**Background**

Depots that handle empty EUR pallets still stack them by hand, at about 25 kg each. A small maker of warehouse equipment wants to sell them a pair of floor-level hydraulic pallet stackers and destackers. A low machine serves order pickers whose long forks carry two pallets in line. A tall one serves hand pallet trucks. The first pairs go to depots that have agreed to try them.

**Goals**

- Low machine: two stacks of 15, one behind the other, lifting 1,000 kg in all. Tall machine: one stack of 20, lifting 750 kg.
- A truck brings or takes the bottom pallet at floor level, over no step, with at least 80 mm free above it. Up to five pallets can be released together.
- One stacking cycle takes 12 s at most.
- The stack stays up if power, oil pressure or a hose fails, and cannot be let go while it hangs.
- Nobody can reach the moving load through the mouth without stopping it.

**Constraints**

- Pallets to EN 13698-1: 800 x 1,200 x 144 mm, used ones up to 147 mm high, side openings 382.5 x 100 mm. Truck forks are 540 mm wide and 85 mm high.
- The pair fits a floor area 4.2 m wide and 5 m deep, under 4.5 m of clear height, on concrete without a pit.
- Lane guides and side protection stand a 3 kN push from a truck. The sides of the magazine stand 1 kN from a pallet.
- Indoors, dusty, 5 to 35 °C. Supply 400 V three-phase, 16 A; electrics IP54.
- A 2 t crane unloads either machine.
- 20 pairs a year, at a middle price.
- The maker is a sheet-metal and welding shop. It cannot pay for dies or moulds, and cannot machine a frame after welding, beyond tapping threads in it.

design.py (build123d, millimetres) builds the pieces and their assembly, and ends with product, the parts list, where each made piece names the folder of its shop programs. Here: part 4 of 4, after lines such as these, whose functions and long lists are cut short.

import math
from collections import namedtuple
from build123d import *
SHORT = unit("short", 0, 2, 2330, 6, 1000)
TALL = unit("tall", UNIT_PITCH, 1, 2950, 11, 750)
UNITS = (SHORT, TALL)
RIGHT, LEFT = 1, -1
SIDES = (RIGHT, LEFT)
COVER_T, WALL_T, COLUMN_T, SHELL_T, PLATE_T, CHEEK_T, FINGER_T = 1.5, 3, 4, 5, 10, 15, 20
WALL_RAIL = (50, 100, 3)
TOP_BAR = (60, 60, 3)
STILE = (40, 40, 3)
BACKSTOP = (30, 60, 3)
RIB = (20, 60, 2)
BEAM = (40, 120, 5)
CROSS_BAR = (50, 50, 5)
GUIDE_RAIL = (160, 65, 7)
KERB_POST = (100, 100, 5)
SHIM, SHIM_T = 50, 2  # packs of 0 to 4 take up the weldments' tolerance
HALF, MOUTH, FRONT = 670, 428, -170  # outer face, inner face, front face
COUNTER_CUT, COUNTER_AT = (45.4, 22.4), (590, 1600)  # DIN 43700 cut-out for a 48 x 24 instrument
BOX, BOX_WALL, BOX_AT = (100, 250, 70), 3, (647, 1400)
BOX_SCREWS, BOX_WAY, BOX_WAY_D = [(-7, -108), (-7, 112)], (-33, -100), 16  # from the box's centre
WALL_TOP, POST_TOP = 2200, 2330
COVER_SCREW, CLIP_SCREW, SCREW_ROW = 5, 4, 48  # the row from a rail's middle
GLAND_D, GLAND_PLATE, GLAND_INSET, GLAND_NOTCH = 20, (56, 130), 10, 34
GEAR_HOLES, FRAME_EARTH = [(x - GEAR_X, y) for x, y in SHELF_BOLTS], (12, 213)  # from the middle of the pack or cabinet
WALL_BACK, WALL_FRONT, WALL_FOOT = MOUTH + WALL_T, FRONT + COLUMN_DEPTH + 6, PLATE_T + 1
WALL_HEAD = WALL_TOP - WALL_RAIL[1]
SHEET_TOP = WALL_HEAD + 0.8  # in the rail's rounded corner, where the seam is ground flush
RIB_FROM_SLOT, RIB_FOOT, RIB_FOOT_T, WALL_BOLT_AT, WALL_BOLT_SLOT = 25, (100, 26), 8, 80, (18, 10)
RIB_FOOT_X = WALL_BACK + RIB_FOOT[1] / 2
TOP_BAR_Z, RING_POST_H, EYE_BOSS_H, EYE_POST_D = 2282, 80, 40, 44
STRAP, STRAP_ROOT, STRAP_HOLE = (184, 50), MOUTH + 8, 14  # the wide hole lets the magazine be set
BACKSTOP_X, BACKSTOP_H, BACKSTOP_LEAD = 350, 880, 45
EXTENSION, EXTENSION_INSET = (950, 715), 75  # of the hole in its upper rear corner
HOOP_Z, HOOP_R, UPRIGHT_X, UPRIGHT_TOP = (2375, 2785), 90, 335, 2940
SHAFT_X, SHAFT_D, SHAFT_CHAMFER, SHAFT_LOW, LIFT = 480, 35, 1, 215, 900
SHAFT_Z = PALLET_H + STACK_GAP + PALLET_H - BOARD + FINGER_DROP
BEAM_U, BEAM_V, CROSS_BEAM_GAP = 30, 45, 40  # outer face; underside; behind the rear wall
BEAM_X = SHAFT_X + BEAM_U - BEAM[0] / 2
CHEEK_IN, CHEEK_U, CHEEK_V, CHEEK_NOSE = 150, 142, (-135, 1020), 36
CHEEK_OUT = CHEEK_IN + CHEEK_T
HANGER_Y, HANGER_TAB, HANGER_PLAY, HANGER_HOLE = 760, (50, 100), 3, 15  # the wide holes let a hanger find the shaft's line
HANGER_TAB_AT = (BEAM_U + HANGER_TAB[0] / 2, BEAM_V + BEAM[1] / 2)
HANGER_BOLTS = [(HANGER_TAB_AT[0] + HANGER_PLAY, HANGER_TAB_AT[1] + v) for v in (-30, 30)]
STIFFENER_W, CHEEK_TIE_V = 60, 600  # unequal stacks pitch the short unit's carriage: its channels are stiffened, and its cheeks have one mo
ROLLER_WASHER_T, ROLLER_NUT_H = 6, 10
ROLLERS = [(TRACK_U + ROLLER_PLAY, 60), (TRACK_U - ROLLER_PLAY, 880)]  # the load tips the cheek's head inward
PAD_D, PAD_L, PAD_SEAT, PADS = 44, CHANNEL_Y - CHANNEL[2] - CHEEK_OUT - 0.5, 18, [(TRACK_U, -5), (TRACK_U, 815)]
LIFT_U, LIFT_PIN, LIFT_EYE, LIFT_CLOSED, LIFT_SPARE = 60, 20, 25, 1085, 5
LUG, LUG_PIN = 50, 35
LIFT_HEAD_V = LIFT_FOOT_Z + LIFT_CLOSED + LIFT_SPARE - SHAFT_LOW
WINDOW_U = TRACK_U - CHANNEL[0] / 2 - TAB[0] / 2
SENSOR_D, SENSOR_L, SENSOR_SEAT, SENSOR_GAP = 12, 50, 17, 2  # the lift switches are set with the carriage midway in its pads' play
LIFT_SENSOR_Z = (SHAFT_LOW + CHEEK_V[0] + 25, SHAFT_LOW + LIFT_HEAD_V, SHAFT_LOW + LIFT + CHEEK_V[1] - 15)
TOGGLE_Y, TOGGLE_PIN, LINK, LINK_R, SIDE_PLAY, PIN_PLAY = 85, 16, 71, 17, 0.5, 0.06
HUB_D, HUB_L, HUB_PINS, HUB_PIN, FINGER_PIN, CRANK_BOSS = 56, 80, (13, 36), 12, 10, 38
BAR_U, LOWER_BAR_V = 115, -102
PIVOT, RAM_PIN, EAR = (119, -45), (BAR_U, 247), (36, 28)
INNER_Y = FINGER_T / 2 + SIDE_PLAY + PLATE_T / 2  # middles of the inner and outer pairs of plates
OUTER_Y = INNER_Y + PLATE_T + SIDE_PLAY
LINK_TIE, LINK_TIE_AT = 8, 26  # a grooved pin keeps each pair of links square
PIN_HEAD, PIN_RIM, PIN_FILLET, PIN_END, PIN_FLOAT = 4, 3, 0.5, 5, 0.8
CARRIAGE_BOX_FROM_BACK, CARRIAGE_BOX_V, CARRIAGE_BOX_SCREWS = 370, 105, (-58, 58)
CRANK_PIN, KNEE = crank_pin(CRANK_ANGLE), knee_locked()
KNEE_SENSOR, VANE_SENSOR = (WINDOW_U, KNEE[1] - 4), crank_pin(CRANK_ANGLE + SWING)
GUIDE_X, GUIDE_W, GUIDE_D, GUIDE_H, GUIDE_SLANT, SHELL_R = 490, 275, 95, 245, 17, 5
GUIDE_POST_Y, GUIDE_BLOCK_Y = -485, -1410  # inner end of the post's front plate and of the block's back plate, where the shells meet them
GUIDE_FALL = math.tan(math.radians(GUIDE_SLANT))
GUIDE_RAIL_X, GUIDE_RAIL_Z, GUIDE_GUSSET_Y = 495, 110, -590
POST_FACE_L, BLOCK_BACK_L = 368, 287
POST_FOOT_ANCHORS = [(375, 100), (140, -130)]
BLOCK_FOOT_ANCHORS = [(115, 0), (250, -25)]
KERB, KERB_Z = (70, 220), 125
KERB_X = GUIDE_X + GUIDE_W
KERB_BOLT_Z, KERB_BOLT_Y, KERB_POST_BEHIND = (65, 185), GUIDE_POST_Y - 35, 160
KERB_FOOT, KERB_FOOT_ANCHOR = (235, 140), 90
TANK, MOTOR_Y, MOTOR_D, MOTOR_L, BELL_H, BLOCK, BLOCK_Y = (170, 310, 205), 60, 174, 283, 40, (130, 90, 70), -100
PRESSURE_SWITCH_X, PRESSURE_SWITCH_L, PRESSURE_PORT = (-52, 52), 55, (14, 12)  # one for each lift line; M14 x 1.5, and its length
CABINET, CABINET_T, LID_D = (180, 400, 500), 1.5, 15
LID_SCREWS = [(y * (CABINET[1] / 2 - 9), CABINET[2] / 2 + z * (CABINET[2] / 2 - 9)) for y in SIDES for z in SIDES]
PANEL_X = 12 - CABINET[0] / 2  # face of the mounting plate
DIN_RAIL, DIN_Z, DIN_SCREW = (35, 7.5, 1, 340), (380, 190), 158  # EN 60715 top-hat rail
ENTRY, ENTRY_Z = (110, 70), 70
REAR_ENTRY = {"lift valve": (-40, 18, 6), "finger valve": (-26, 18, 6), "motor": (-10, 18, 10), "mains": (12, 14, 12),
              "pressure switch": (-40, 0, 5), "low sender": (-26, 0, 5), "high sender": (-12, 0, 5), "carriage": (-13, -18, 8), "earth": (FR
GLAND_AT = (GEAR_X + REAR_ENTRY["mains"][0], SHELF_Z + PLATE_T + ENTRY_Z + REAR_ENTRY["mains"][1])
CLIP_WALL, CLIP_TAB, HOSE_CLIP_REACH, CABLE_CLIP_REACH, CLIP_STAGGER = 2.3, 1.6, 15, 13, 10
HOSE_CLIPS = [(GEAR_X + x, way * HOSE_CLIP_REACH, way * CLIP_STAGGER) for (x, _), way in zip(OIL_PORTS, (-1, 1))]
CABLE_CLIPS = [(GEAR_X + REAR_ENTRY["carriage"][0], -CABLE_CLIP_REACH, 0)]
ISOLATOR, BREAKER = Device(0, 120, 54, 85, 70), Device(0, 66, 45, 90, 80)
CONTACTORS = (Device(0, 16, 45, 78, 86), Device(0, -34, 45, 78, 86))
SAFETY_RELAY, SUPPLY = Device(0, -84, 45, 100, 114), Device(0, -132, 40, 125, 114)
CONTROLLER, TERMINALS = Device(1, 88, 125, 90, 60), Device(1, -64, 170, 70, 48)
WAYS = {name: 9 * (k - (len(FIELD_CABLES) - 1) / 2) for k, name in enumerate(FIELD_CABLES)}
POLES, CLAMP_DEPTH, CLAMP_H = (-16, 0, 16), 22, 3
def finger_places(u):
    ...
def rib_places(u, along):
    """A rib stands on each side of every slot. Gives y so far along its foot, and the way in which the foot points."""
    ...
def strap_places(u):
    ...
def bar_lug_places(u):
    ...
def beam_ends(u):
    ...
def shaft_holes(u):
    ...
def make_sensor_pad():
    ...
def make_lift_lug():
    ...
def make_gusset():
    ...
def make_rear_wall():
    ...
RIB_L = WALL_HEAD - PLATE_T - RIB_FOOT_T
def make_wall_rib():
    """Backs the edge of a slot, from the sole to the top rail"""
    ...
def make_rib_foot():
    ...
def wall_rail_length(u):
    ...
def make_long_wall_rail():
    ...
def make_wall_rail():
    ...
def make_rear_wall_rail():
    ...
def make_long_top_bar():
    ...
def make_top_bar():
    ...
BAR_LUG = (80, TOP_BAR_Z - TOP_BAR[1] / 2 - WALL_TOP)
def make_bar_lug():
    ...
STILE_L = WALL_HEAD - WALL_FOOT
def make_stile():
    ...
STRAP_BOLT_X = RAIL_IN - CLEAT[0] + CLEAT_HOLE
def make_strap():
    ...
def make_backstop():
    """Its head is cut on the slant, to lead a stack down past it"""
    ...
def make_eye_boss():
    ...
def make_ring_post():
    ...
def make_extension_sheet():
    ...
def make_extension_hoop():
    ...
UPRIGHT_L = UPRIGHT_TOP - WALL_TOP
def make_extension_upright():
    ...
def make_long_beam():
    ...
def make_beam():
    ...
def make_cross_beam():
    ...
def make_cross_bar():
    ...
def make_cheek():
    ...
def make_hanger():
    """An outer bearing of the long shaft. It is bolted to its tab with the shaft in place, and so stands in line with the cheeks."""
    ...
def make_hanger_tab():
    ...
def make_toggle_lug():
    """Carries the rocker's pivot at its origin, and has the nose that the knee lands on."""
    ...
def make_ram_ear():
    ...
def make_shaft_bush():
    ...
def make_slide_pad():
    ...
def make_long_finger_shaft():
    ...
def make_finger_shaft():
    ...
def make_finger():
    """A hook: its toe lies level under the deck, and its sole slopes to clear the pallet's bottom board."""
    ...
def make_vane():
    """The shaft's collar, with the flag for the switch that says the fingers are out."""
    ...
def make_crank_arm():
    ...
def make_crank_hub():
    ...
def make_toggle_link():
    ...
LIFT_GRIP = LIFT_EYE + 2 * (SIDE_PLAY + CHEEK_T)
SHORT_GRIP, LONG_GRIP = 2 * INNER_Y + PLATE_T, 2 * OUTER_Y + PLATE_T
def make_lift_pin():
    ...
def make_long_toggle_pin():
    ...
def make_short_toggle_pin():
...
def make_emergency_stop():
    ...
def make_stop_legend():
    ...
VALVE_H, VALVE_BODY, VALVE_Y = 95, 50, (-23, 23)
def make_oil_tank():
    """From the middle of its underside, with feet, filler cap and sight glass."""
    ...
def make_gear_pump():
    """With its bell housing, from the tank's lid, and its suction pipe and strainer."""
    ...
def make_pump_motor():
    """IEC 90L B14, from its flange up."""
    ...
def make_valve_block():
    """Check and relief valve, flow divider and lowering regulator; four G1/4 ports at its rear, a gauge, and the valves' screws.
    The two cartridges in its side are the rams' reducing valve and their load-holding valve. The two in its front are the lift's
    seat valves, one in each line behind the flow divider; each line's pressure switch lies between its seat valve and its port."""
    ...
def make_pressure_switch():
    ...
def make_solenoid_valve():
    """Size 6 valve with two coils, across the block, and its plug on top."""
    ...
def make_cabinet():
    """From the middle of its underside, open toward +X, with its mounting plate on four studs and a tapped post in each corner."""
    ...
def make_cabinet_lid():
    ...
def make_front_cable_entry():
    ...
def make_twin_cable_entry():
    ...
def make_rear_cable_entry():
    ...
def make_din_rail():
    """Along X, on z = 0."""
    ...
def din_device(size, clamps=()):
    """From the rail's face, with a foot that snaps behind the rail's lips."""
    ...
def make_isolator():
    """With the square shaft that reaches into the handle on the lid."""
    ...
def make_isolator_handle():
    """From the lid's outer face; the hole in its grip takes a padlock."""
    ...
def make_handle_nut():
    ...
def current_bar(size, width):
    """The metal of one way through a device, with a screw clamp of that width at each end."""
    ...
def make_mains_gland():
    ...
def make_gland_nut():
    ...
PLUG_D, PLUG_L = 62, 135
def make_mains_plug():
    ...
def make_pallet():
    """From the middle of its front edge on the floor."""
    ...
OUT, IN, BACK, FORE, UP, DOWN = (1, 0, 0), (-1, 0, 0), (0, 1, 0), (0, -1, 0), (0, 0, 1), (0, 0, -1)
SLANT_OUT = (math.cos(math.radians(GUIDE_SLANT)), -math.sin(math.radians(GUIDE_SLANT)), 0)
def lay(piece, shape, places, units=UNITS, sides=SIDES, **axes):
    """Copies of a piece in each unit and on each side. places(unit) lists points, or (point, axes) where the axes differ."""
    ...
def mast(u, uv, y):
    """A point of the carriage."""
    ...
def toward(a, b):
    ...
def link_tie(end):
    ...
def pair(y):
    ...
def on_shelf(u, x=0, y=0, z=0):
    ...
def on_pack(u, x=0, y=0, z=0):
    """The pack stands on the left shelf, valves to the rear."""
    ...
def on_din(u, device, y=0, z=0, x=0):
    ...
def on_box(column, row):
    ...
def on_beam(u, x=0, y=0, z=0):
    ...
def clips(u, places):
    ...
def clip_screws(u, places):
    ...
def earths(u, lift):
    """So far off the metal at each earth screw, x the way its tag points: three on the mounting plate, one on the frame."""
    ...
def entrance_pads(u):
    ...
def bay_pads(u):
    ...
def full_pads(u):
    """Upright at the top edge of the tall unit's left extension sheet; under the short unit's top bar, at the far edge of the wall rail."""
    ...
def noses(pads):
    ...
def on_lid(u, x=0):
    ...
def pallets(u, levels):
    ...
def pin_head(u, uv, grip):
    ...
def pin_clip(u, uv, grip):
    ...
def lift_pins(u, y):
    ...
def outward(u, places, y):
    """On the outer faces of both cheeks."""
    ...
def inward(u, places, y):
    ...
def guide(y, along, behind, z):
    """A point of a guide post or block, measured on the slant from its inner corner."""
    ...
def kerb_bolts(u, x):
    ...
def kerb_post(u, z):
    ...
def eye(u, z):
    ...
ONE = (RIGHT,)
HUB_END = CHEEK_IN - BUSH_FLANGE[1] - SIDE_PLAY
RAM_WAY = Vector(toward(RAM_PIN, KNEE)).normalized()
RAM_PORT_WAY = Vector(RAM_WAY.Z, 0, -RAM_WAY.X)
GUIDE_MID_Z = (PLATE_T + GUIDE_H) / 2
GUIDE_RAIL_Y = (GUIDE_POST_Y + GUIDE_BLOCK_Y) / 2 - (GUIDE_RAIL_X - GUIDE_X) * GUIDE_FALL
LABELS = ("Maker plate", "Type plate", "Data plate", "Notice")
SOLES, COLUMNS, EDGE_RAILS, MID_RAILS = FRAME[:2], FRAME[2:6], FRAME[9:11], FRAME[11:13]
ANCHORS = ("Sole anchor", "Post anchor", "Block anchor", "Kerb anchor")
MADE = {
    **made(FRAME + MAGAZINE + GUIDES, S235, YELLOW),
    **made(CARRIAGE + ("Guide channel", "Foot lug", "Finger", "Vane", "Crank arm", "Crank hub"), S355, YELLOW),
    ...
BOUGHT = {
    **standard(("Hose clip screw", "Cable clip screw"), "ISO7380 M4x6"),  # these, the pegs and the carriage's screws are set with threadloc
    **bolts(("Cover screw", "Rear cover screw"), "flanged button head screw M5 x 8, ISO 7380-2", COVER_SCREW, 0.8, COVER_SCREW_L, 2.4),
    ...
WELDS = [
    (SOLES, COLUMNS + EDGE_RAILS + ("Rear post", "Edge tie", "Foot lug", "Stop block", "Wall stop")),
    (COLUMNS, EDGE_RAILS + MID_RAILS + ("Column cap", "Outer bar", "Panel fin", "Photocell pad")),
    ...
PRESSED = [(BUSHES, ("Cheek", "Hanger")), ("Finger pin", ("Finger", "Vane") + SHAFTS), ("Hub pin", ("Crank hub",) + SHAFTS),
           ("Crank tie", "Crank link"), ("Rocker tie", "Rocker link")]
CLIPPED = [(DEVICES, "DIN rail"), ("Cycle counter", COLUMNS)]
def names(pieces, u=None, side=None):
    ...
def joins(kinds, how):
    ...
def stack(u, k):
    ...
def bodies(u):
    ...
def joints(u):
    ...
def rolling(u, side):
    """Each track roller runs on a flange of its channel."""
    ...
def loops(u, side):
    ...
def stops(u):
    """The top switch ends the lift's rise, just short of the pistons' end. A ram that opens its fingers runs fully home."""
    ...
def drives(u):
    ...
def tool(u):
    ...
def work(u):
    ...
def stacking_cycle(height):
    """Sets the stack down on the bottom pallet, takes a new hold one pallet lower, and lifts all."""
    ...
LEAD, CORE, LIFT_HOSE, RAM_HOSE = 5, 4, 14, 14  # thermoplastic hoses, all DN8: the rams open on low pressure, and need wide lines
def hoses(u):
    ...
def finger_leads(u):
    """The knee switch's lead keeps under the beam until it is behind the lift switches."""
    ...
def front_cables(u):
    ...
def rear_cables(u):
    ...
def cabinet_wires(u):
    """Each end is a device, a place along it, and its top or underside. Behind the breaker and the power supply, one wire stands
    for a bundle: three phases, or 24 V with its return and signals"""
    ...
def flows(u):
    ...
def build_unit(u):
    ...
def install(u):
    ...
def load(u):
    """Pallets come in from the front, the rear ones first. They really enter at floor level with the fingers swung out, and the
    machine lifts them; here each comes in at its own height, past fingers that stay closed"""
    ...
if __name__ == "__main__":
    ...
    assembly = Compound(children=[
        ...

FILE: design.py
        *lay("Rear wall", make_rear_wall(), lambda u: [(0, u.bay + WALL_T / 2, (WALL_FOOT + SHEET_TOP) / 2)], sides=ONE, x=OUT, y=UP),  # Rear wall
        *lay("Long wall rail", make_long_wall_rail(), lambda u: [(MOUTH + WALL_RAIL[0] / 2, WALL_FRONT + wall_rail_length(u) / 2, WALL_TOP - WALL_RAIL[1] / 2)], [SHORT], x=BACK, z=UP),  # Long wall rail
        *lay("Wall rail", make_wall_rail(), lambda u: [(MOUTH + WALL_RAIL[0] / 2, WALL_FRONT + wall_rail_length(u) / 2, WALL_TOP - WALL_RAIL[1] / 2)], [TALL], x=BACK, y=IN),  # Wall rail
        *lay("Rear wall rail", make_rear_wall_rail(), lambda u: [(0, *eye(u, -WALL_RAIL[1] / 2)[1:])], sides=ONE, x=OUT, z=UP),  # Rear wall rail
        *lay("Stile", make_stile(), lambda u: [(WALL_BACK + STILE[0] / 2, WALL_FRONT + STILE[0] / 2, WALL_FOOT + STILE_L / 2)], x=UP, y=OUT),  # Stile
        *lay("Wall rib", make_wall_rib(), lambda u: [(WALL_BACK + RIB[0] / 2, y, WALL_HEAD - RIB_L / 2) for y, _ in rib_places(u, RIB[1] / 2)], x=UP, y=OUT),  # Wall rib
        *lay("Rib foot", make_rib_foot(), lambda u: [((RIB_FOOT_X, y, PLATE_T + RIB_FOOT_T / 2), dict(x=(0, way, 0), z=UP)) for y, way in rib_places(u, RIB_FOOT[0] / 2)]),  # Rib foot
        *lay("Wall bolt", flange_bolt(8, 16), lambda u: [(RIB_FOOT_X, y, PLATE_T + RIB_FOOT_T) for y, _ in rib_places(u, WALL_BOLT_AT)], z=UP),  # Wall bolt
        *lay("Sensor pad", make_sensor_pad(), lambda u: bay_pads(u) + full_pads(u), [SHORT], ONE, x=BACK, y=UP),  # Sensor pad
        *lay("Sensor pad", make_sensor_pad(), bay_pads, [TALL], ONE, x=BACK, y=UP),  # Sensor pad
        *lay("Sensor pad", make_sensor_pad(), full_pads, [TALL], [LEFT], x=UP, y=BACK),  # Sensor pad
        *lay("Backstop", make_backstop(), lambda u: [(BACKSTOP_X, u.bay - BACKSTOP[0] / 2, WALL_FOOT)], x=UP, y=BACK),  # Backstop
        *lay("Strap", make_strap(), lambda u: [(STRAP_ROOT + STRAP[0] / 2, y, WALL_TOP + PLATE_T / 2) for y in strap_places(u)], x=OUT, y=BACK),  # Strap
        *lay("Strap shim", make_shim(), lambda u: [(STRAP_BOLT_X, y, WALL_TOP - SHIM_T) for y in strap_places(u)], x=BACK, z=UP),  # Strap shim
        *lay("Strap washer", make_large_washer(), lambda u: [(STRAP_BOLT_X, y, WALL_TOP + PLATE_T) for y in strap_places(u)], z=UP),  # Strap washer
        *lay("Strap bolt", hex_bolt(10, 25), lambda u: [(STRAP_BOLT_X, y, WALL_TOP + PLATE_T + LARGE_WASHER_T) for y in strap_places(u)], z=UP),  # Strap bolt
        *lay("Bar lug", make_bar_lug(), lambda u: [(MOUTH + WALL_RAIL[0] / 2, y, WALL_TOP + BAR_LUG[1] / 2) for y in bar_lug_places(u)], x=BACK, y=UP),  # Bar lug
        *lay("Long top bar", make_long_top_bar(), lambda u: [(WALL_BACK + TOP_BAR[0] / 2, WALL_FRONT + wall_rail_length(u) / 2, TOP_BAR_Z)], [SHORT], x=BACK, z=UP),  # Long top bar
        *lay("Top bar", make_top_bar(), lambda u: [(WALL_BACK + TOP_BAR[0] / 2, WALL_FRONT + (wall_rail_length(u) - TOP_BAR[0]) / 2, TOP_BAR_Z)], [TALL], x=BACK, z=UP),  # Top bar
        *lay("Ring post", make_ring_post(), lambda u: [eye(u, 0)], [SHORT], z=UP),  # Ring post
        *lay("Lifting ring", make_lifting_ring(), lambda u: [eye(u, RING_POST_H)], [SHORT], x=OUT, z=UP),  # Lifting ring
        *lay("Eye boss", make_eye_boss(), lambda u: [eye(u, 0)], [TALL], z=UP),  # Eye boss
        *lay("Eye bolt", make_eye_bolt(), lambda u: [eye(u, EYE_BOSS_H)], [TALL], x=OUT, z=UP),  # Eye bolt
        *lay("Extension sheet", make_extension_sheet(), lambda u: [(MOUTH + WALL_T / 2, WALL_FRONT + EXTENSION[0] / 2, WALL_TOP + EXTENSION[1] / 2)], [TALL], x=BACK, y=UP),  # Extension sheet
        *lay("Extension hoop", make_extension_hoop(), lambda u: [(0, WALL_FRONT, z) for z in HOOP_Z], [TALL], ONE, x=OUT, z=UP),  # Extension hoop
        *lay("Extension upright", make_extension_upright(), lambda u: [(UPRIGHT_X, *eye(u, UPRIGHT_L / 2)[1:])], [TALL], x=UP, y=OUT),  # Extension upright
        # Carriages
        *lay("Long beam", make_long_beam(), lambda u: [(BEAM_X, sum(beam_ends(u)) / 2, SHAFT_Z + BEAM_V + BEAM[1] / 2)], [SHORT], x=BACK, y=OUT),  # Long beam
        *lay("Beam", make_beam(), lambda u: [(BEAM_X, sum(beam_ends(u)) / 2, SHAFT_Z + BEAM_V + BEAM[1] / 2)], [TALL], x=BACK, y=OUT),  # Beam
        *lay("Cross beam", make_cross_beam(), lambda u: [(0, beam_ends(u)[1] - BEAM[0] / 2, SHAFT_Z + BEAM_V + BEAM[1] / 2)], sides=ONE, x=OUT, z=UP),  # Cross beam
        *lay("Cheek", make_cheek(), lambda u: [mast(u, (0, 0), y) for y in pair(CHEEK_IN + CHEEK_T / 2)], x=OUT, y=UP),  # Cheek
        *lay("Hanger tab", make_hanger_tab(), lambda u: [mast(u, HANGER_TAB_AT, y) for y in pair(HANGER_Y - CHEEK_T)], [SHORT], x=OUT, y=UP),  # Hanger tab
        *lay("Hanger", make_hanger(), lambda u: [mast(u, (0, 0), y) for y in pair(HANGER_Y)], [SHORT], x=OUT, y=UP),  # Hanger
        *lay("Hanger bolt", flange_bolt(10, 30), lambda u: outward(u, HANGER_BOLTS, HANGER_Y + CHEEK_T / 2), [SHORT]),  # Hanger bolt
        *lay("Toggle bar", make_cross_bar(), lambda u: [mast(u, (BAR_U, v), 0) for v in (LOWER_BAR_V, RAM_PIN[1] + EAR[1] + CROSS_BAR[1] / 2)], x=BACK, z=UP),  # Toggle bar
        *lay("Crosshead", make_cross_bar(), lambda u: [mast(u, (LIFT_U, LIFT_HEAD_V + LUG_PIN + CROSS_BAR[1] / 2), 0)], x=BACK, z=UP),  # Crosshead
        *lay("Cheek tie", make_cross_bar(), lambda u: [mast(u, (BAR_U, CHEEK_TIE_V), 0)], [SHORT], x=BACK, z=UP),  # Cheek tie
        *lay("Head lug", make_lift_lug(), lambda u: [lift_pins(u, y)[1] for y in pair((LIFT_GRIP - CHEEK_T) / 2)], x=OUT, y=DOWN),  # Head lug
        *lay("Toggle lug", make_toggle_lug(), lambda u: [mast(u, PIVOT, TOGGLE_Y + y) for y in pair(INNER_Y)], x=OUT, y=UP),  # Toggle lug
        *lay("Ram ear", make_ram_ear(), lambda u: [mast(u, RAM_PIN, TOGGLE_Y + y) for y in pair(INNER_Y)], x=OUT, y=DOWN),  # Ram ear
        *lay("Cheek bush", make_shaft_bush(), lambda u: outward(u, [(0, 0)], CHEEK_IN)),  # Cheek bush
        *lay("Hanger bush", make_shaft_bush(), lambda u: outward(u, [(0, 0)], HANGER_Y - CHEEK_T / 2), [SHORT]),  # Hanger bush
        *lay("Roller stud", make_roller_stud(), lambda u: outward(u, ROLLERS, CHEEK_OUT)),  # Roller stud
        *lay("Roller ring", make_roller_ring(), lambda u: outward(u, ROLLERS, CHEEK_OUT)),  # Roller ring
        *lay("Roller washer", make_roller_washer(), lambda u: inward(u, ROLLERS, CHEEK_IN)),  # Roller washer
        *lay("Roller nut", make_roller_nut(), lambda u: inward(u, ROLLERS, CHEEK_IN - ROLLER_WASHER_T)),  # Roller nut
        *lay("Roller lock nut", make_roller_nut(), lambda u: inward(u, ROLLERS, CHEEK_IN - ROLLER_WASHER_T - ROLLER_NUT_H)),  # Roller lock nut
        *lay("Slide pad", make_slide_pad(), lambda u: outward(u, PADS, CHEEK_OUT)),  # Slide pad
        *lay("Pad sleeve", make_pad_sleeve(), lambda u: outward(u, PADS, CHEEK_OUT)),  # Pad sleeve
        *lay("Pad screw", cap_screw(8, 30), lambda u: outward(u, PADS, CHEEK_OUT + PAD_SEAT)),  # Pad screw
        *lay("Lift barrel", make_lift_barrel(), lambda u: lift_pins(u, 0)[:1], y=BACK, z=UP),  # Lift barrel
        *lay("Lift rod", make_lift_rod(), lambda u: lift_pins(u, 0)[1:], y=BACK, z=UP),  # Lift rod
        *lay("Foot pin", make_lift_pin(), lambda u: lift_pins(u, -LIFT_GRIP / 2)[:1], z=BACK),  # Foot pin
        *lay("Head pin", make_lift_pin(), lambda u: lift_pins(u, -LIFT_GRIP / 2)[1:], z=BACK),  # Head pin
        *lay("Foot circlip", circlip(LIFT_PIN), lambda u: lift_pins(u, LIFT_GRIP / 2 + PIN_FLOAT + 0.05)[:1], z=BACK),  # Foot circlip
        *lay("Head circlip", circlip(LIFT_PIN), lambda u: lift_pins(u, LIFT_GRIP / 2 + PIN_FLOAT + 0.05)[1:], z=BACK),  # Head circlip
        # Fingers and toggles
        *lay("Long finger shaft", make_long_finger_shaft(), lambda u: [mast(u, (0, 0), 0)], [SHORT], x=OUT, z=BACK),  # Long finger shaft
        *lay("Finger shaft", make_finger_shaft(), lambda u: [mast(u, (0, 0), 0)], [TALL], x=OUT, z=BACK),  # Finger shaft
        *lay("Finger", make_finger(), lambda u: [mast(u, (0, 0), y) for y in finger_places(u)], x=OUT, y=UP),  # Finger
        *lay("Vane", make_vane(), lambda u: [mast(u, (0, 0), FINGER_T / 2 - HUB_END)], x=OUT, y=UP),  # Vane
        *lay("Crank hub", make_crank_hub(), lambda u: [mast(u, (0, 0), HUB_END)], x=OUT, z=FORE),  # Crank hub
        *lay("Crank arm", make_crank_arm(), lambda u: [mast(u, (0, 0), TOGGLE_Y)], x=OUT, y=UP),  # Crank arm
        *lay("Finger pin", grooved_pin(FINGER_PIN, 60), lambda u: [mast(u, (0, 0), y) for y, d in shaft_holes(u) if d == FINGER_PIN], z=OUT),  # Finger pin
        *lay("Hub pin", grooved_pin(HUB_PIN, 55), lambda u: [mast(u, (0, 0), y) for y, d in shaft_holes(u) if d == HUB_PIN], z=OUT),  # Hub pin
        *lay("Crank link", make_toggle_link(), lambda u: [mast(u, KNEE, TOGGLE_Y + y) for y in pair(INNER_Y)], x=toward(KNEE, CRANK_PIN), z=BACK),  # Crank link
        *lay("Rocker link", make_toggle_link(), lambda u: [mast(u, KNEE, TOGGLE_Y + y) for y in pair(OUTER_Y)], x=toward(KNEE, PIVOT), z=BACK),  # Rocker link
        *lay("Crank tie", grooved_pin(LINK_TIE, 40), lambda u: [mast(u, link_tie(CRANK_PIN), TOGGLE_Y)], z=BACK),  # Crank tie
        *lay("Rocker tie", grooved_pin(LINK_TIE, 60), lambda u: [mast(u, link_tie(PIVOT), TOGGLE_Y)], z=BACK),  # Rocker tie
        *lay("Ram barrel", make_ram_barrel(), lambda u: [mast(u, RAM_PIN, TOGGLE_Y)], x=RAM_PORT_WAY, z=RAM_WAY),  # Ram barrel
        *lay("Ram rod", make_ram_rod(), lambda u: [mast(u, KNEE, TOGGLE_Y)], x=RAM_PORT_WAY, z=RAM_WAY),  # Ram rod
        *lay("Crank pin", make_short_toggle_pin(), lambda u: [pin_head(u, CRANK_PIN, SHORT_GRIP)], z=BACK),  # Crank pin
        *lay("Ram pin", make_short_toggle_pin(), lambda u: [pin_head(u, RAM_PIN, SHORT_GRIP)], z=BACK),  # Ram pin
        *lay("Knee pin", make_long_toggle_pin(), lambda u: [pin_head(u, KNEE, LONG_GRIP)], z=BACK),  # Knee pin
        *lay("Pivot pin", make_long_toggle_pin(), lambda u: [pin_head(u, PIVOT, LONG_GRIP)], z=BACK),  # Pivot pin
        *lay("Crank circlip", circlip(TOGGLE_PIN), lambda u: [pin_clip(u, CRANK_PIN, SHORT_GRIP)], z=BACK),  # Crank circlip
        *lay("Ram circlip", circlip(TOGGLE_PIN), lambda u: [pin_clip(u, RAM_PIN, SHORT_GRIP)], z=BACK),  # Ram circlip
        *lay("Knee circlip", circlip(TOGGLE_PIN), lambda u: [pin_clip(u, KNEE, LONG_GRIP)], z=BACK),  # Knee circlip
        *lay("Pivot circlip", circlip(TOGGLE_PIN), lambda u: [pin_clip(u, PIVOT, LONG_GRIP)], z=BACK),  # Pivot circlip
        # Hydraulics
        *lay("Oil tank", make_oil_tank(), lambda u: [on_pack(u)], sides=[LEFT], x=OUT, z=UP),  # Oil tank
        *lay("Gear pump", make_gear_pump(), lambda u: [on_pack(u, 0, MOTOR_Y, TANK[2])], sides=[LEFT], x=OUT, z=UP),  # Gear pump
        *lay("Pump motor", make_pump_motor(), lambda u: [on_pack(u, 0, MOTOR_Y, TANK[2] + BELL_H)], sides=[LEFT], x=OUT, z=UP),  # Pump motor
        *lay("Valve block", make_valve_block(), lambda u: [on_pack(u, 0, BLOCK_Y, TANK[2])], sides=[LEFT], x=OUT, z=UP),  # Valve block
        *lay("Solenoid valve", make_solenoid_valve(), lambda u: [on_pack(u, 0, BLOCK_Y + y, TANK[2] + BLOCK[2]) for y in VALVE_Y], sides=[LEFT], x=OUT, z=UP),  # Solenoid valve
        *lay("Pressure switch", make_pressure_switch(), lambda u: [on_pack(u, x, BLOCK_Y - BLOCK[1] / 2, TANK[2] + BLOCK[2] / 2) for x in PRESSURE_SWITCH_X], sides=[LEFT], z=BACK),  # Pressure switch
        *lay("Pack washer", make_pack_washer(), lambda u: [on_pack(u, x, y, PACK_FOOT_T) for x, y in GEAR_HOLES], sides=[LEFT], z=UP),  # Pack washer
        *lay("Pack bolt", hex_bolt(8, 16), lambda u: [on_pack(u, x, y, PACK_FOOT_T + PACK_WASHER_T) for x, y in GEAR_HOLES], sides=[LEFT], z=UP),  # Pack bolt
        *lay("Tee block", make_tee_block(), lambda u: [on_beam(u)], sides=[LEFT], x=OUT, z=UP),  # Tee block
        *lay("Hose clip", p_clip(RAM_HOSE, HOSE_CLIP_REACH), lambda u: clips(u, HOSE_CLIPS), sides=[LEFT]),  # Hose clip
        *lay("Hose clip screw", button_screw(CLIP_SCREW, 6), lambda u: clip_screws(u, HOSE_CLIPS), sides=[LEFT], z=FORE),  # Hose clip screw
        # Electrics
        *lay("Cable clip", p_clip(REAR_ENTRY["carriage"][2], CABLE_CLIP_REACH), lambda u: clips(u, CABLE_CLIPS), sides=ONE),  # Cable clip
        *lay("Cable clip screw", button_screw(CLIP_SCREW, 6), lambda u: clip_screws(u, CABLE_CLIPS), sides=ONE, z=FORE),  # Cable clip screw
        *lay("Sensor box", make_sensor_box(), lambda u: [on_beam(u)], sides=ONE, x=OUT, z=UP),  # Sensor box
        *lay("Beam screw", cap_screw(5, 50), lambda u: [on_beam(u, CARRIAGE_BOX[0], y) for y in CARRIAGE_BOX_SCREWS], z=OUT),  # Beam screw
        *lay("Finger switch", make_proximity_switch(), lambda u: [mast(u, VANE_SENSOR, SENSOR_SEAT - CHEEK_OUT)], z=FORE),  # Finger switch
        *lay("Knee switch", make_knee_switch(), lambda u: [mast(u, KNEE_SENSOR, KNEE_NOSE_Y)], z=BACK),  # Knee switch
        *lay("Lift switch", make_proximity_switch(), lambda u: [(SHAFT_X + WINDOW_U, u.mid + CHEEK_OUT + SENSOR_GAP, z) for z in LIFT_SENSOR_Z], sides=ONE, z=BACK),  # Lift switch
        *lay("Photocell", make_photocell(), lambda u: noses(entrance_pads(u)), sides=ONE, z=OUT),  # Photocell
        *lay("Photocell sender", make_photocell(), lambda u: noses(entrance_pads(u)), sides=[LEFT], z=OUT),  # Photocell sender
        *lay("Pallet sensor", make_photocell(), lambda u: noses(bay_pads(u)), sides=ONE, z=OUT),  # Pallet sensor
        *lay("Full sensor", make_photocell(), lambda u: noses(full_pads(u)), [SHORT], ONE, z=OUT),  # Full sensor
        *lay("Full sensor", make_photocell(), lambda u: noses(full_pads(u)), [TALL], [LEFT], z=OUT),  # Full sensor
        *lay("Cycle counter", make_cycle_counter(), lambda u: [(COUNTER_AT[0], FRONT, COUNTER_AT[1])], sides=ONE, x=OUT, z=FORE),  # Cycle counter
        *lay("Button box", make_button_box(), lambda u: [(BOX_AT[0], FRONT, BOX_AT[1])], sides=ONE, x=OUT, z=FORE),  # Button box
        *lay("Box screw", cap_screw(5, 12), lambda u: [(BOX_AT[0] + x, FRONT + COLUMN_T, BOX_AT[1] + z) for x, z in BOX_SCREWS], sides=ONE, z=BACK),  # Box screw
        *lay("Panel grommet", make_panel_grommet(), lambda u: [(BOX_AT[0] + BOX_WAY[0], FRONT + COLUMN_T, BOX_AT[1] + BOX_WAY[1])], sides=ONE, z=BACK),  # Panel grommet
        *lay("Power lamp", make_power_lamp(), lambda u: [on_box(-1, 1)], sides=ONE, x=OUT, z=FORE),  # Power lamp
        *lay("Selector", make_selector(), lambda u: [on_box(0, 1), on_box(1, 1)], sides=ONE, x=OUT, z=FORE),  # Selector
        *lay("Green button", make_push_button(), lambda u: [on_box(k, 0) for k in (-1, 0, 1)], sides=ONE, x=OUT, z=FORE),  # Green button
        *lay("Red button", make_push_button(), lambda u: [on_box(-1, -1)], sides=ONE, x=OUT, z=FORE),  # Red button
        *lay("Emergency stop", make_emergency_stop(), lambda u: [on_box(1, -1)], sides=ONE, x=OUT, z=FORE),  # Emergency stop
        *lay("Stop legend", make_stop_legend(), lambda u: [on_box(1, -1)], sides=ONE, x=OUT, z=FORE),  # Stop legend
        *lay("Cabinet", make_cabinet(), lambda u: [on_shelf(u)], sides=ONE, x=OUT, z=UP),  # Cabinet
        *lay("Cabinet lid", make_cabinet_lid(), lambda u: [on_shelf(u, CABINET[0] / 2 - LID_D)], sides=ONE, x=OUT, z=UP),  # Cabinet lid
        *lay("Lid screw", button_screw(5, 10), lambda u: [on_shelf(u, CABINET[0] / 2, y, z) for y, z in LID_SCREWS], sides=ONE, z=OUT),  # Lid screw
        *lay("Isolator handle", make_isolator_handle(), lambda u: [on_lid(u)], sides=ONE, x=BACK, z=OUT),  # Isolator handle
        *lay("Handle nut", make_handle_nut(), lambda u: [on_lid(u, -CABINET_T)], sides=ONE, z=IN),  # Handle nut
        *lay("Front cable entry", make_front_cable_entry(), lambda u: [on_shelf(u, 0, (CABINET_T - CABINET[1]) / 2, ENTRY_Z)], [TALL], ONE, x=OUT, y=UP),  # Front cable entry
        *lay("Twin cable entry", make_twin_cable_entry(), lambda u: [on_shelf(u, 0, (CABINET_T - CABINET[1]) / 2, ENTRY_Z)], [SHORT], ONE, x=OUT, y=UP),  # Twin cable entry
        *lay("Rear cable entry", make_rear_cable_entry(), lambda u: [on_shelf(u, 0, (CABINET[1] - CABINET_T) / 2, ENTRY_Z)], sides=ONE, x=OUT, y=UP),  # Rear cable entry
        *lay("Cabinet bolt", hex_bolt(8, 12), lambda u: [on_shelf(u, x, y, CABINET_T) for x, y in GEAR_HOLES], sides=ONE, z=UP),  # Cabinet bolt
        *lay("DIN rail", make_din_rail(), lambda u: [on_shelf(u, PANEL_X, 0, z) for z in DIN_Z], sides=ONE, x=BACK, z=OUT),  # DIN rail
        *lay("Rail screw", cap_screw(5, 8), lambda u: [on_shelf(u, PANEL_X + DIN_RAIL[2], y, z) for y in pair(DIN_SCREW) for z in DIN_Z], sides=ONE, z=OUT),  # Rail screw
        *lay("Isolator", make_isolator(), lambda u: [on_din(u, ISOLATOR)], sides=ONE, x=BACK, z=OUT),  # Isolator
        *lay("Motor breaker", din_device(BREAKER), lambda u: [on_din(u, BREAKER)], sides=ONE, x=BACK, z=OUT),  # Motor breaker
        *lay("Contactor", din_device(CONTACTORS[0]), lambda u: [on_din(u, k) for k in CONTACTORS], sides=ONE, x=BACK, z=OUT),  # Contactor
        *lay("Safety relay", din_device(SAFETY_RELAY), lambda u: [on_din(u, SAFETY_RELAY)], sides=ONE, x=BACK, z=OUT),  # Safety relay
        *lay("Power supply", din_device(SUPPLY), lambda u: [on_din(u, SUPPLY)], sides=ONE, x=BACK, z=OUT),  # Power supply
        *lay("Controller", din_device(CONTROLLER), lambda u: [on_din(u, CONTROLLER)], sides=ONE, x=BACK, z=OUT),  # Controller
        *lay("Terminal row", din_device(TERMINALS, WAYS.values()), lambda u: [on_din(u, TERMINALS)], sides=ONE, x=BACK, z=OUT),  # Terminal row
        *lay("Isolator pole", current_bar(ISOLATOR, 11), lambda u: [on_din(u, ISOLATOR, y, 0, CLAMP_DEPTH) for y in POLES], sides=ONE, x=BACK, z=OUT),  # Isolator pole
        *lay("Terminal clamp", current_bar(TERMINALS, 8), lambda u: [on_din(u, TERMINALS, y, 0, CLAMP_DEPTH) for y in WAYS.values()], sides=ONE, x=BACK, z=OUT),  # Terminal clamp
        *lay("Earth washer", make_earth_washer(), lambda u: earths(u, 0), sides=ONE),  # Earth washer
        *lay("Earth tag", make_earth_tag(), lambda u: earths(u, LOCK_WASHER_T), sides=ONE),  # Earth tag
        *lay("Earth screw", cap_screw(5, 8), lambda u: earths(u, LOCK_WASHER_T + TAG_T), sides=ONE),  # Earth screw
        *lay("Mains gland", make_mains_gland(), lambda u: [(GLAND_AT[0], u.back - GLAND_INSET, GLAND_AT[1])], sides=ONE, z=BACK),  # Mains gland
        *lay("Gland nut", make_gland_nut(), lambda u: [(GLAND_AT[0], u.back - GLAND_INSET - WALL_T, GLAND_AT[1])], sides=ONE, z=FORE),  # Gland nut
        *lay("Mains plug", make_mains_plug(), lambda u: [(GLAND_AT[0] - 300, u.back + 120, PLUG_D / 2)], sides=ONE, z=IN),  # Mains plug
        # Floor guides and kerbs
        *lay("Post foot", make_post_foot(), lambda u: [(GUIDE_X, GUIDE_POST_Y, PLATE_T / 2)], x=OUT, y=BACK),  # Post foot
        *lay("Post shell", make_post_shell(), lambda u: [(GUIDE_X, GUIDE_POST_Y, SHELL_Z)], x=OUT, y=BACK),  # Post shell
        *lay("Post shell cap", make_shell_cap(), lambda u: [(GUIDE_X, GUIDE_POST_Y, GUIDE_H - SHELL_T / 2)], x=OUT, y=BACK),  # Post shell cap
        *lay("Post face", make_post_face(), lambda u: [guide(GUIDE_POST_Y, POST_FACE_L / 2, -SHELL_T / 2, GUIDE_MID_Z)], x=SLANT_OUT, y=UP),  # Post face
        *lay("Block foot", make_block_foot(), lambda u: [(GUIDE_X, GUIDE_BLOCK_Y, PLATE_T / 2)], x=OUT, y=BACK),  # Block foot
        *lay("Block shell", make_block_shell(), lambda u: [(GUIDE_X + GUIDE_W, GUIDE_BLOCK_Y - GUIDE_W * GUIDE_FALL, SHELL_Z)], x=IN, y=FORE),  # Block shell
        *lay("Block shell cap", make_shell_cap(), lambda u: [(GUIDE_X + GUIDE_W, GUIDE_BLOCK_Y - GUIDE_W * GUIDE_FALL, GUIDE_H - SHELL_T / 2)], x=IN, y=FORE),  # Block shell cap
        *lay("Block back", make_block_back(), lambda u: [guide(GUIDE_BLOCK_Y, BLOCK_BACK_L / 2, SHELL_T / 2, GUIDE_MID_Z)], x=SLANT_OUT, y=UP),  # Block back
        *lay("Guide rail", make_guide_rail(), lambda u: [(GUIDE_RAIL_X, GUIDE_RAIL_Y, GUIDE_RAIL_Z)], x=FORE, z=OUT),  # Guide rail
        *lay("Guide gusset", make_gusset(), lambda u: [(GUIDE_RAIL_X + GUIDE_RAIL[1], GUIDE_GUSSET_Y, PLATE_T)], x=OUT, y=UP),  # Guide gusset
        *lay("Kerb foot", make_kerb_foot(), lambda u: [(KERB_FOOT_X, *kerb_post(u, PLATE_T / 2)[1:])], x=OUT, y=BACK),  # Kerb foot
        *lay("Kerb post", make_kerb_post(), lambda u: [kerb_post(u, SHELL_Z)], x=UP, y=OUT),  # Kerb post
        *lay("Kerb post cap", make_kerb_post_cap(), lambda u: [kerb_post(u, GUIDE_H - SHELL_T / 2)], x=OUT, y=BACK),  # Kerb post cap
        *lay("Shell nut bar", make_nut_bar(), lambda u: [(KERB_X - SHELL_T - PLATE_T / 2, KERB_BOLT_Y, KERB_Z)], x=UP, z=OUT),  # Shell nut bar
        *lay("Post nut bar", make_nut_bar(), lambda u: [(KERB_X - KERB_POST[2] - PLATE_T / 2, *kerb_post(u, KERB_Z)[1:])], x=UP, z=OUT),  # Post nut bar
        *lay("Long kerb", make_long_kerb(), lambda u: [(KERB_X + KERB[0] / 2, KERB_FRONT, KERB_Z)], [SHORT], x=BACK, y=OUT),  # Long kerb
        *lay("Kerb", make_kerb(), lambda u: [(KERB_X + KERB[0] / 2, KERB_FRONT, KERB_Z)], [TALL], x=BACK, y=OUT),  # Kerb
        *lay("Kerb washer", make_large_washer(), lambda u: kerb_bolts(u, 0), z=OUT),  # Kerb washer
        *lay("Kerb bolt", hex_bolt(10, 90), lambda u: kerb_bolts(u, LARGE_WASHER_T), z=OUT),  # Kerb bolt
        *lay("Post anchor", make_anchor(), lambda u: [(GUIDE_X + x, GUIDE_POST_Y + y, PLATE_T) for x, y in POST_FOOT_ANCHORS], z=UP),  # Post anchor
        *lay("Block anchor", make_anchor(), lambda u: [(GUIDE_X + x, GUIDE_BLOCK_Y + y, PLATE_T) for x, y in BLOCK_FOOT_ANCHORS], z=UP),  # Block anchor
        *lay("Kerb anchor", make_anchor(), lambda u: [(KERB_FOOT_X + KERB_FOOT_ANCHOR, *kerb_post(u, PLATE_T)[1:])], z=UP),  # Kerb anchor
        # The load
        *lay("Floor pallet", make_pallet(), lambda u: pallets(u, [0]), sides=ONE, x=OUT, z=UP),  # Floor pallet
        *lay("Pallet", make_pallet(), lambda u: pallets(u, range(1, u.pallets)), sides=ONE, x=OUT, z=UP),  # Pallet
    ])

    product = {
        "name": "Hydraulic pallet stacker and destacker, short twin-stack unit and tall unit",
        "yearly": 20,
        "pieces": {**MADE, **BOUGHT},
        "bodies": {"frames": names(SOLES), **bodies(SHORT), **bodies(TALL)},  # only the floor joins the two frames and their guides
        "joins": joins(WELDS, "weld") + joins(PRESSED, "press") + joins(CLIPPED, "snap") + joins([(LABELS, COLUMNS)], "glue")
        + [[upper, lower, "rests"] for u in UNITS for k in range(u.stacks) for lower, upper in zip(stack(u, k), stack(u, k)[1:])],
        "joints": [j for u in UNITS for j in joints(u)],
        "loops": [k for u in UNITS for side in SIDES for k in loops(u, side)],
        "couples": [c for u in UNITS for side in SIDES for c in rolling(u, side)],
        "stops": [s for u in UNITS for s in stops(u)],
        "drives": [d for u in UNITS for d in drives(u)],

        "tools": [tool(u) for u in UNITS],
        # Each unit has these rails and circuits:
        # 400 V three-phase, 16 A, from the plug through the mains cable (5 x 2.5) to the isolator, which is worked and padlocked from outside.
        #   Earth: the cores of the mains and the motor cable each have a screw on the mounting plate; a third wire goes from there to the frame.
        #   Isolator, motor breaker, two contactors in series, terminals, motor cable (4 x 1.5): pump motor, 1.5 kW, 3.4 A, 20 A at start.
        #   Isolator, two phases: fused power supply, 0.4 A.
        # 24 V DC, 5 A, from the power supply: controller 0.3 A, safety relay 0.2 A, up to seventeen sensors 0.4 A, lamps and counter 0.1 A.
        # 24 V DC behind the safety relay: the controller's outputs, one for each contactor coil (0.2 A) and each valve coil (1.25 A, two at a time).
        #   Lift valve cable (4 x 0.75): raise and lower coils; the lower coil also opens both seat valves, which are the lift's brake.
        #   Finger valve cable (4 x 0.75): in and out coils. The out coil is fed through the pressure switches in both lift lines,
        #   which close only when the carriage hangs empty, so that no output can open the fingers under a heavy stack.
        #   Seal friction can hide a single pallet from them: the hooks' feelers, which must also cut this feed, are still to be added.
        # Controller inputs: low, pitch and top switch, the two pressure switches in series, and a pallet and a full sensor for each stack, each by its own lead (4 x 0.34);
        #   two knee and two finger switches by their leads, the sensor box and the carriage cable (7 x 0.5); buttons and selectors by the panel cable (18 x 0.5).
        #   The counter's lead comes from an output.
        #   The lift rises with the fingers in only while both knee switches say locked.
        #   The fingers open at the first window after the stack has landed, and only if every pallet sensor sees a pallet.
        #   The short unit works its two stacks as a pair: it starts only with both floor places filled, or both empty.
        #   A full sensor stops the lift at the next window and ends the stacking: at 15 pallets a stack in the short unit, at 20 in the tall one.
        # Safety relay: the emergency stop's two channels and the reset button by the panel cable; two light barriers across the mouth, sender and receiver
        #   each by its own lead; the feedback loop through both contactors' mirror contacts. It drops both contactors and all valve coils, and nothing
        #   restarts without a press on a button. Lowering from above the second window is hold-to-run, from the button box beside the mouth.
        # Oil, ISO VG 32, 65 bar: one hose to each lift cylinder; two hanging hoses to the tee block, and two from there to each finger ram.
        #   The rams' closing line has a check valve, piloted from ahead of the reducing valve that gives their opening line 12 bar.
        "cables": [c for u in UNITS for c in hoses(u) + finger_leads(u) + front_cables(u) + rear_cables(u) + cabinet_wires(u)],
        "order": [s for u in UNITS for s in build_unit(u) + install(u) + load(u)],
        "show": stacking_cycle(LIFT / 2),
        "carries": [{"on": names("Finger", u), "newtons": round(u.payload * 9.81)} for u in UNITS],
        "stands": False,
        "mounted": names(SOLES + ("Post foot", "Block foot", "Kerb foot") + ANCHORS),
        "spec": {
            "grams": 2400000,
            "volts": 400, "watts": 2 * 1500,
            "ip": 54,  # of the electrics; the machine round them is open
            "work": [w for u in UNITS for w in work(u)],
            "flows": [f for u in UNITS for f in flows(u)],
        },
    }
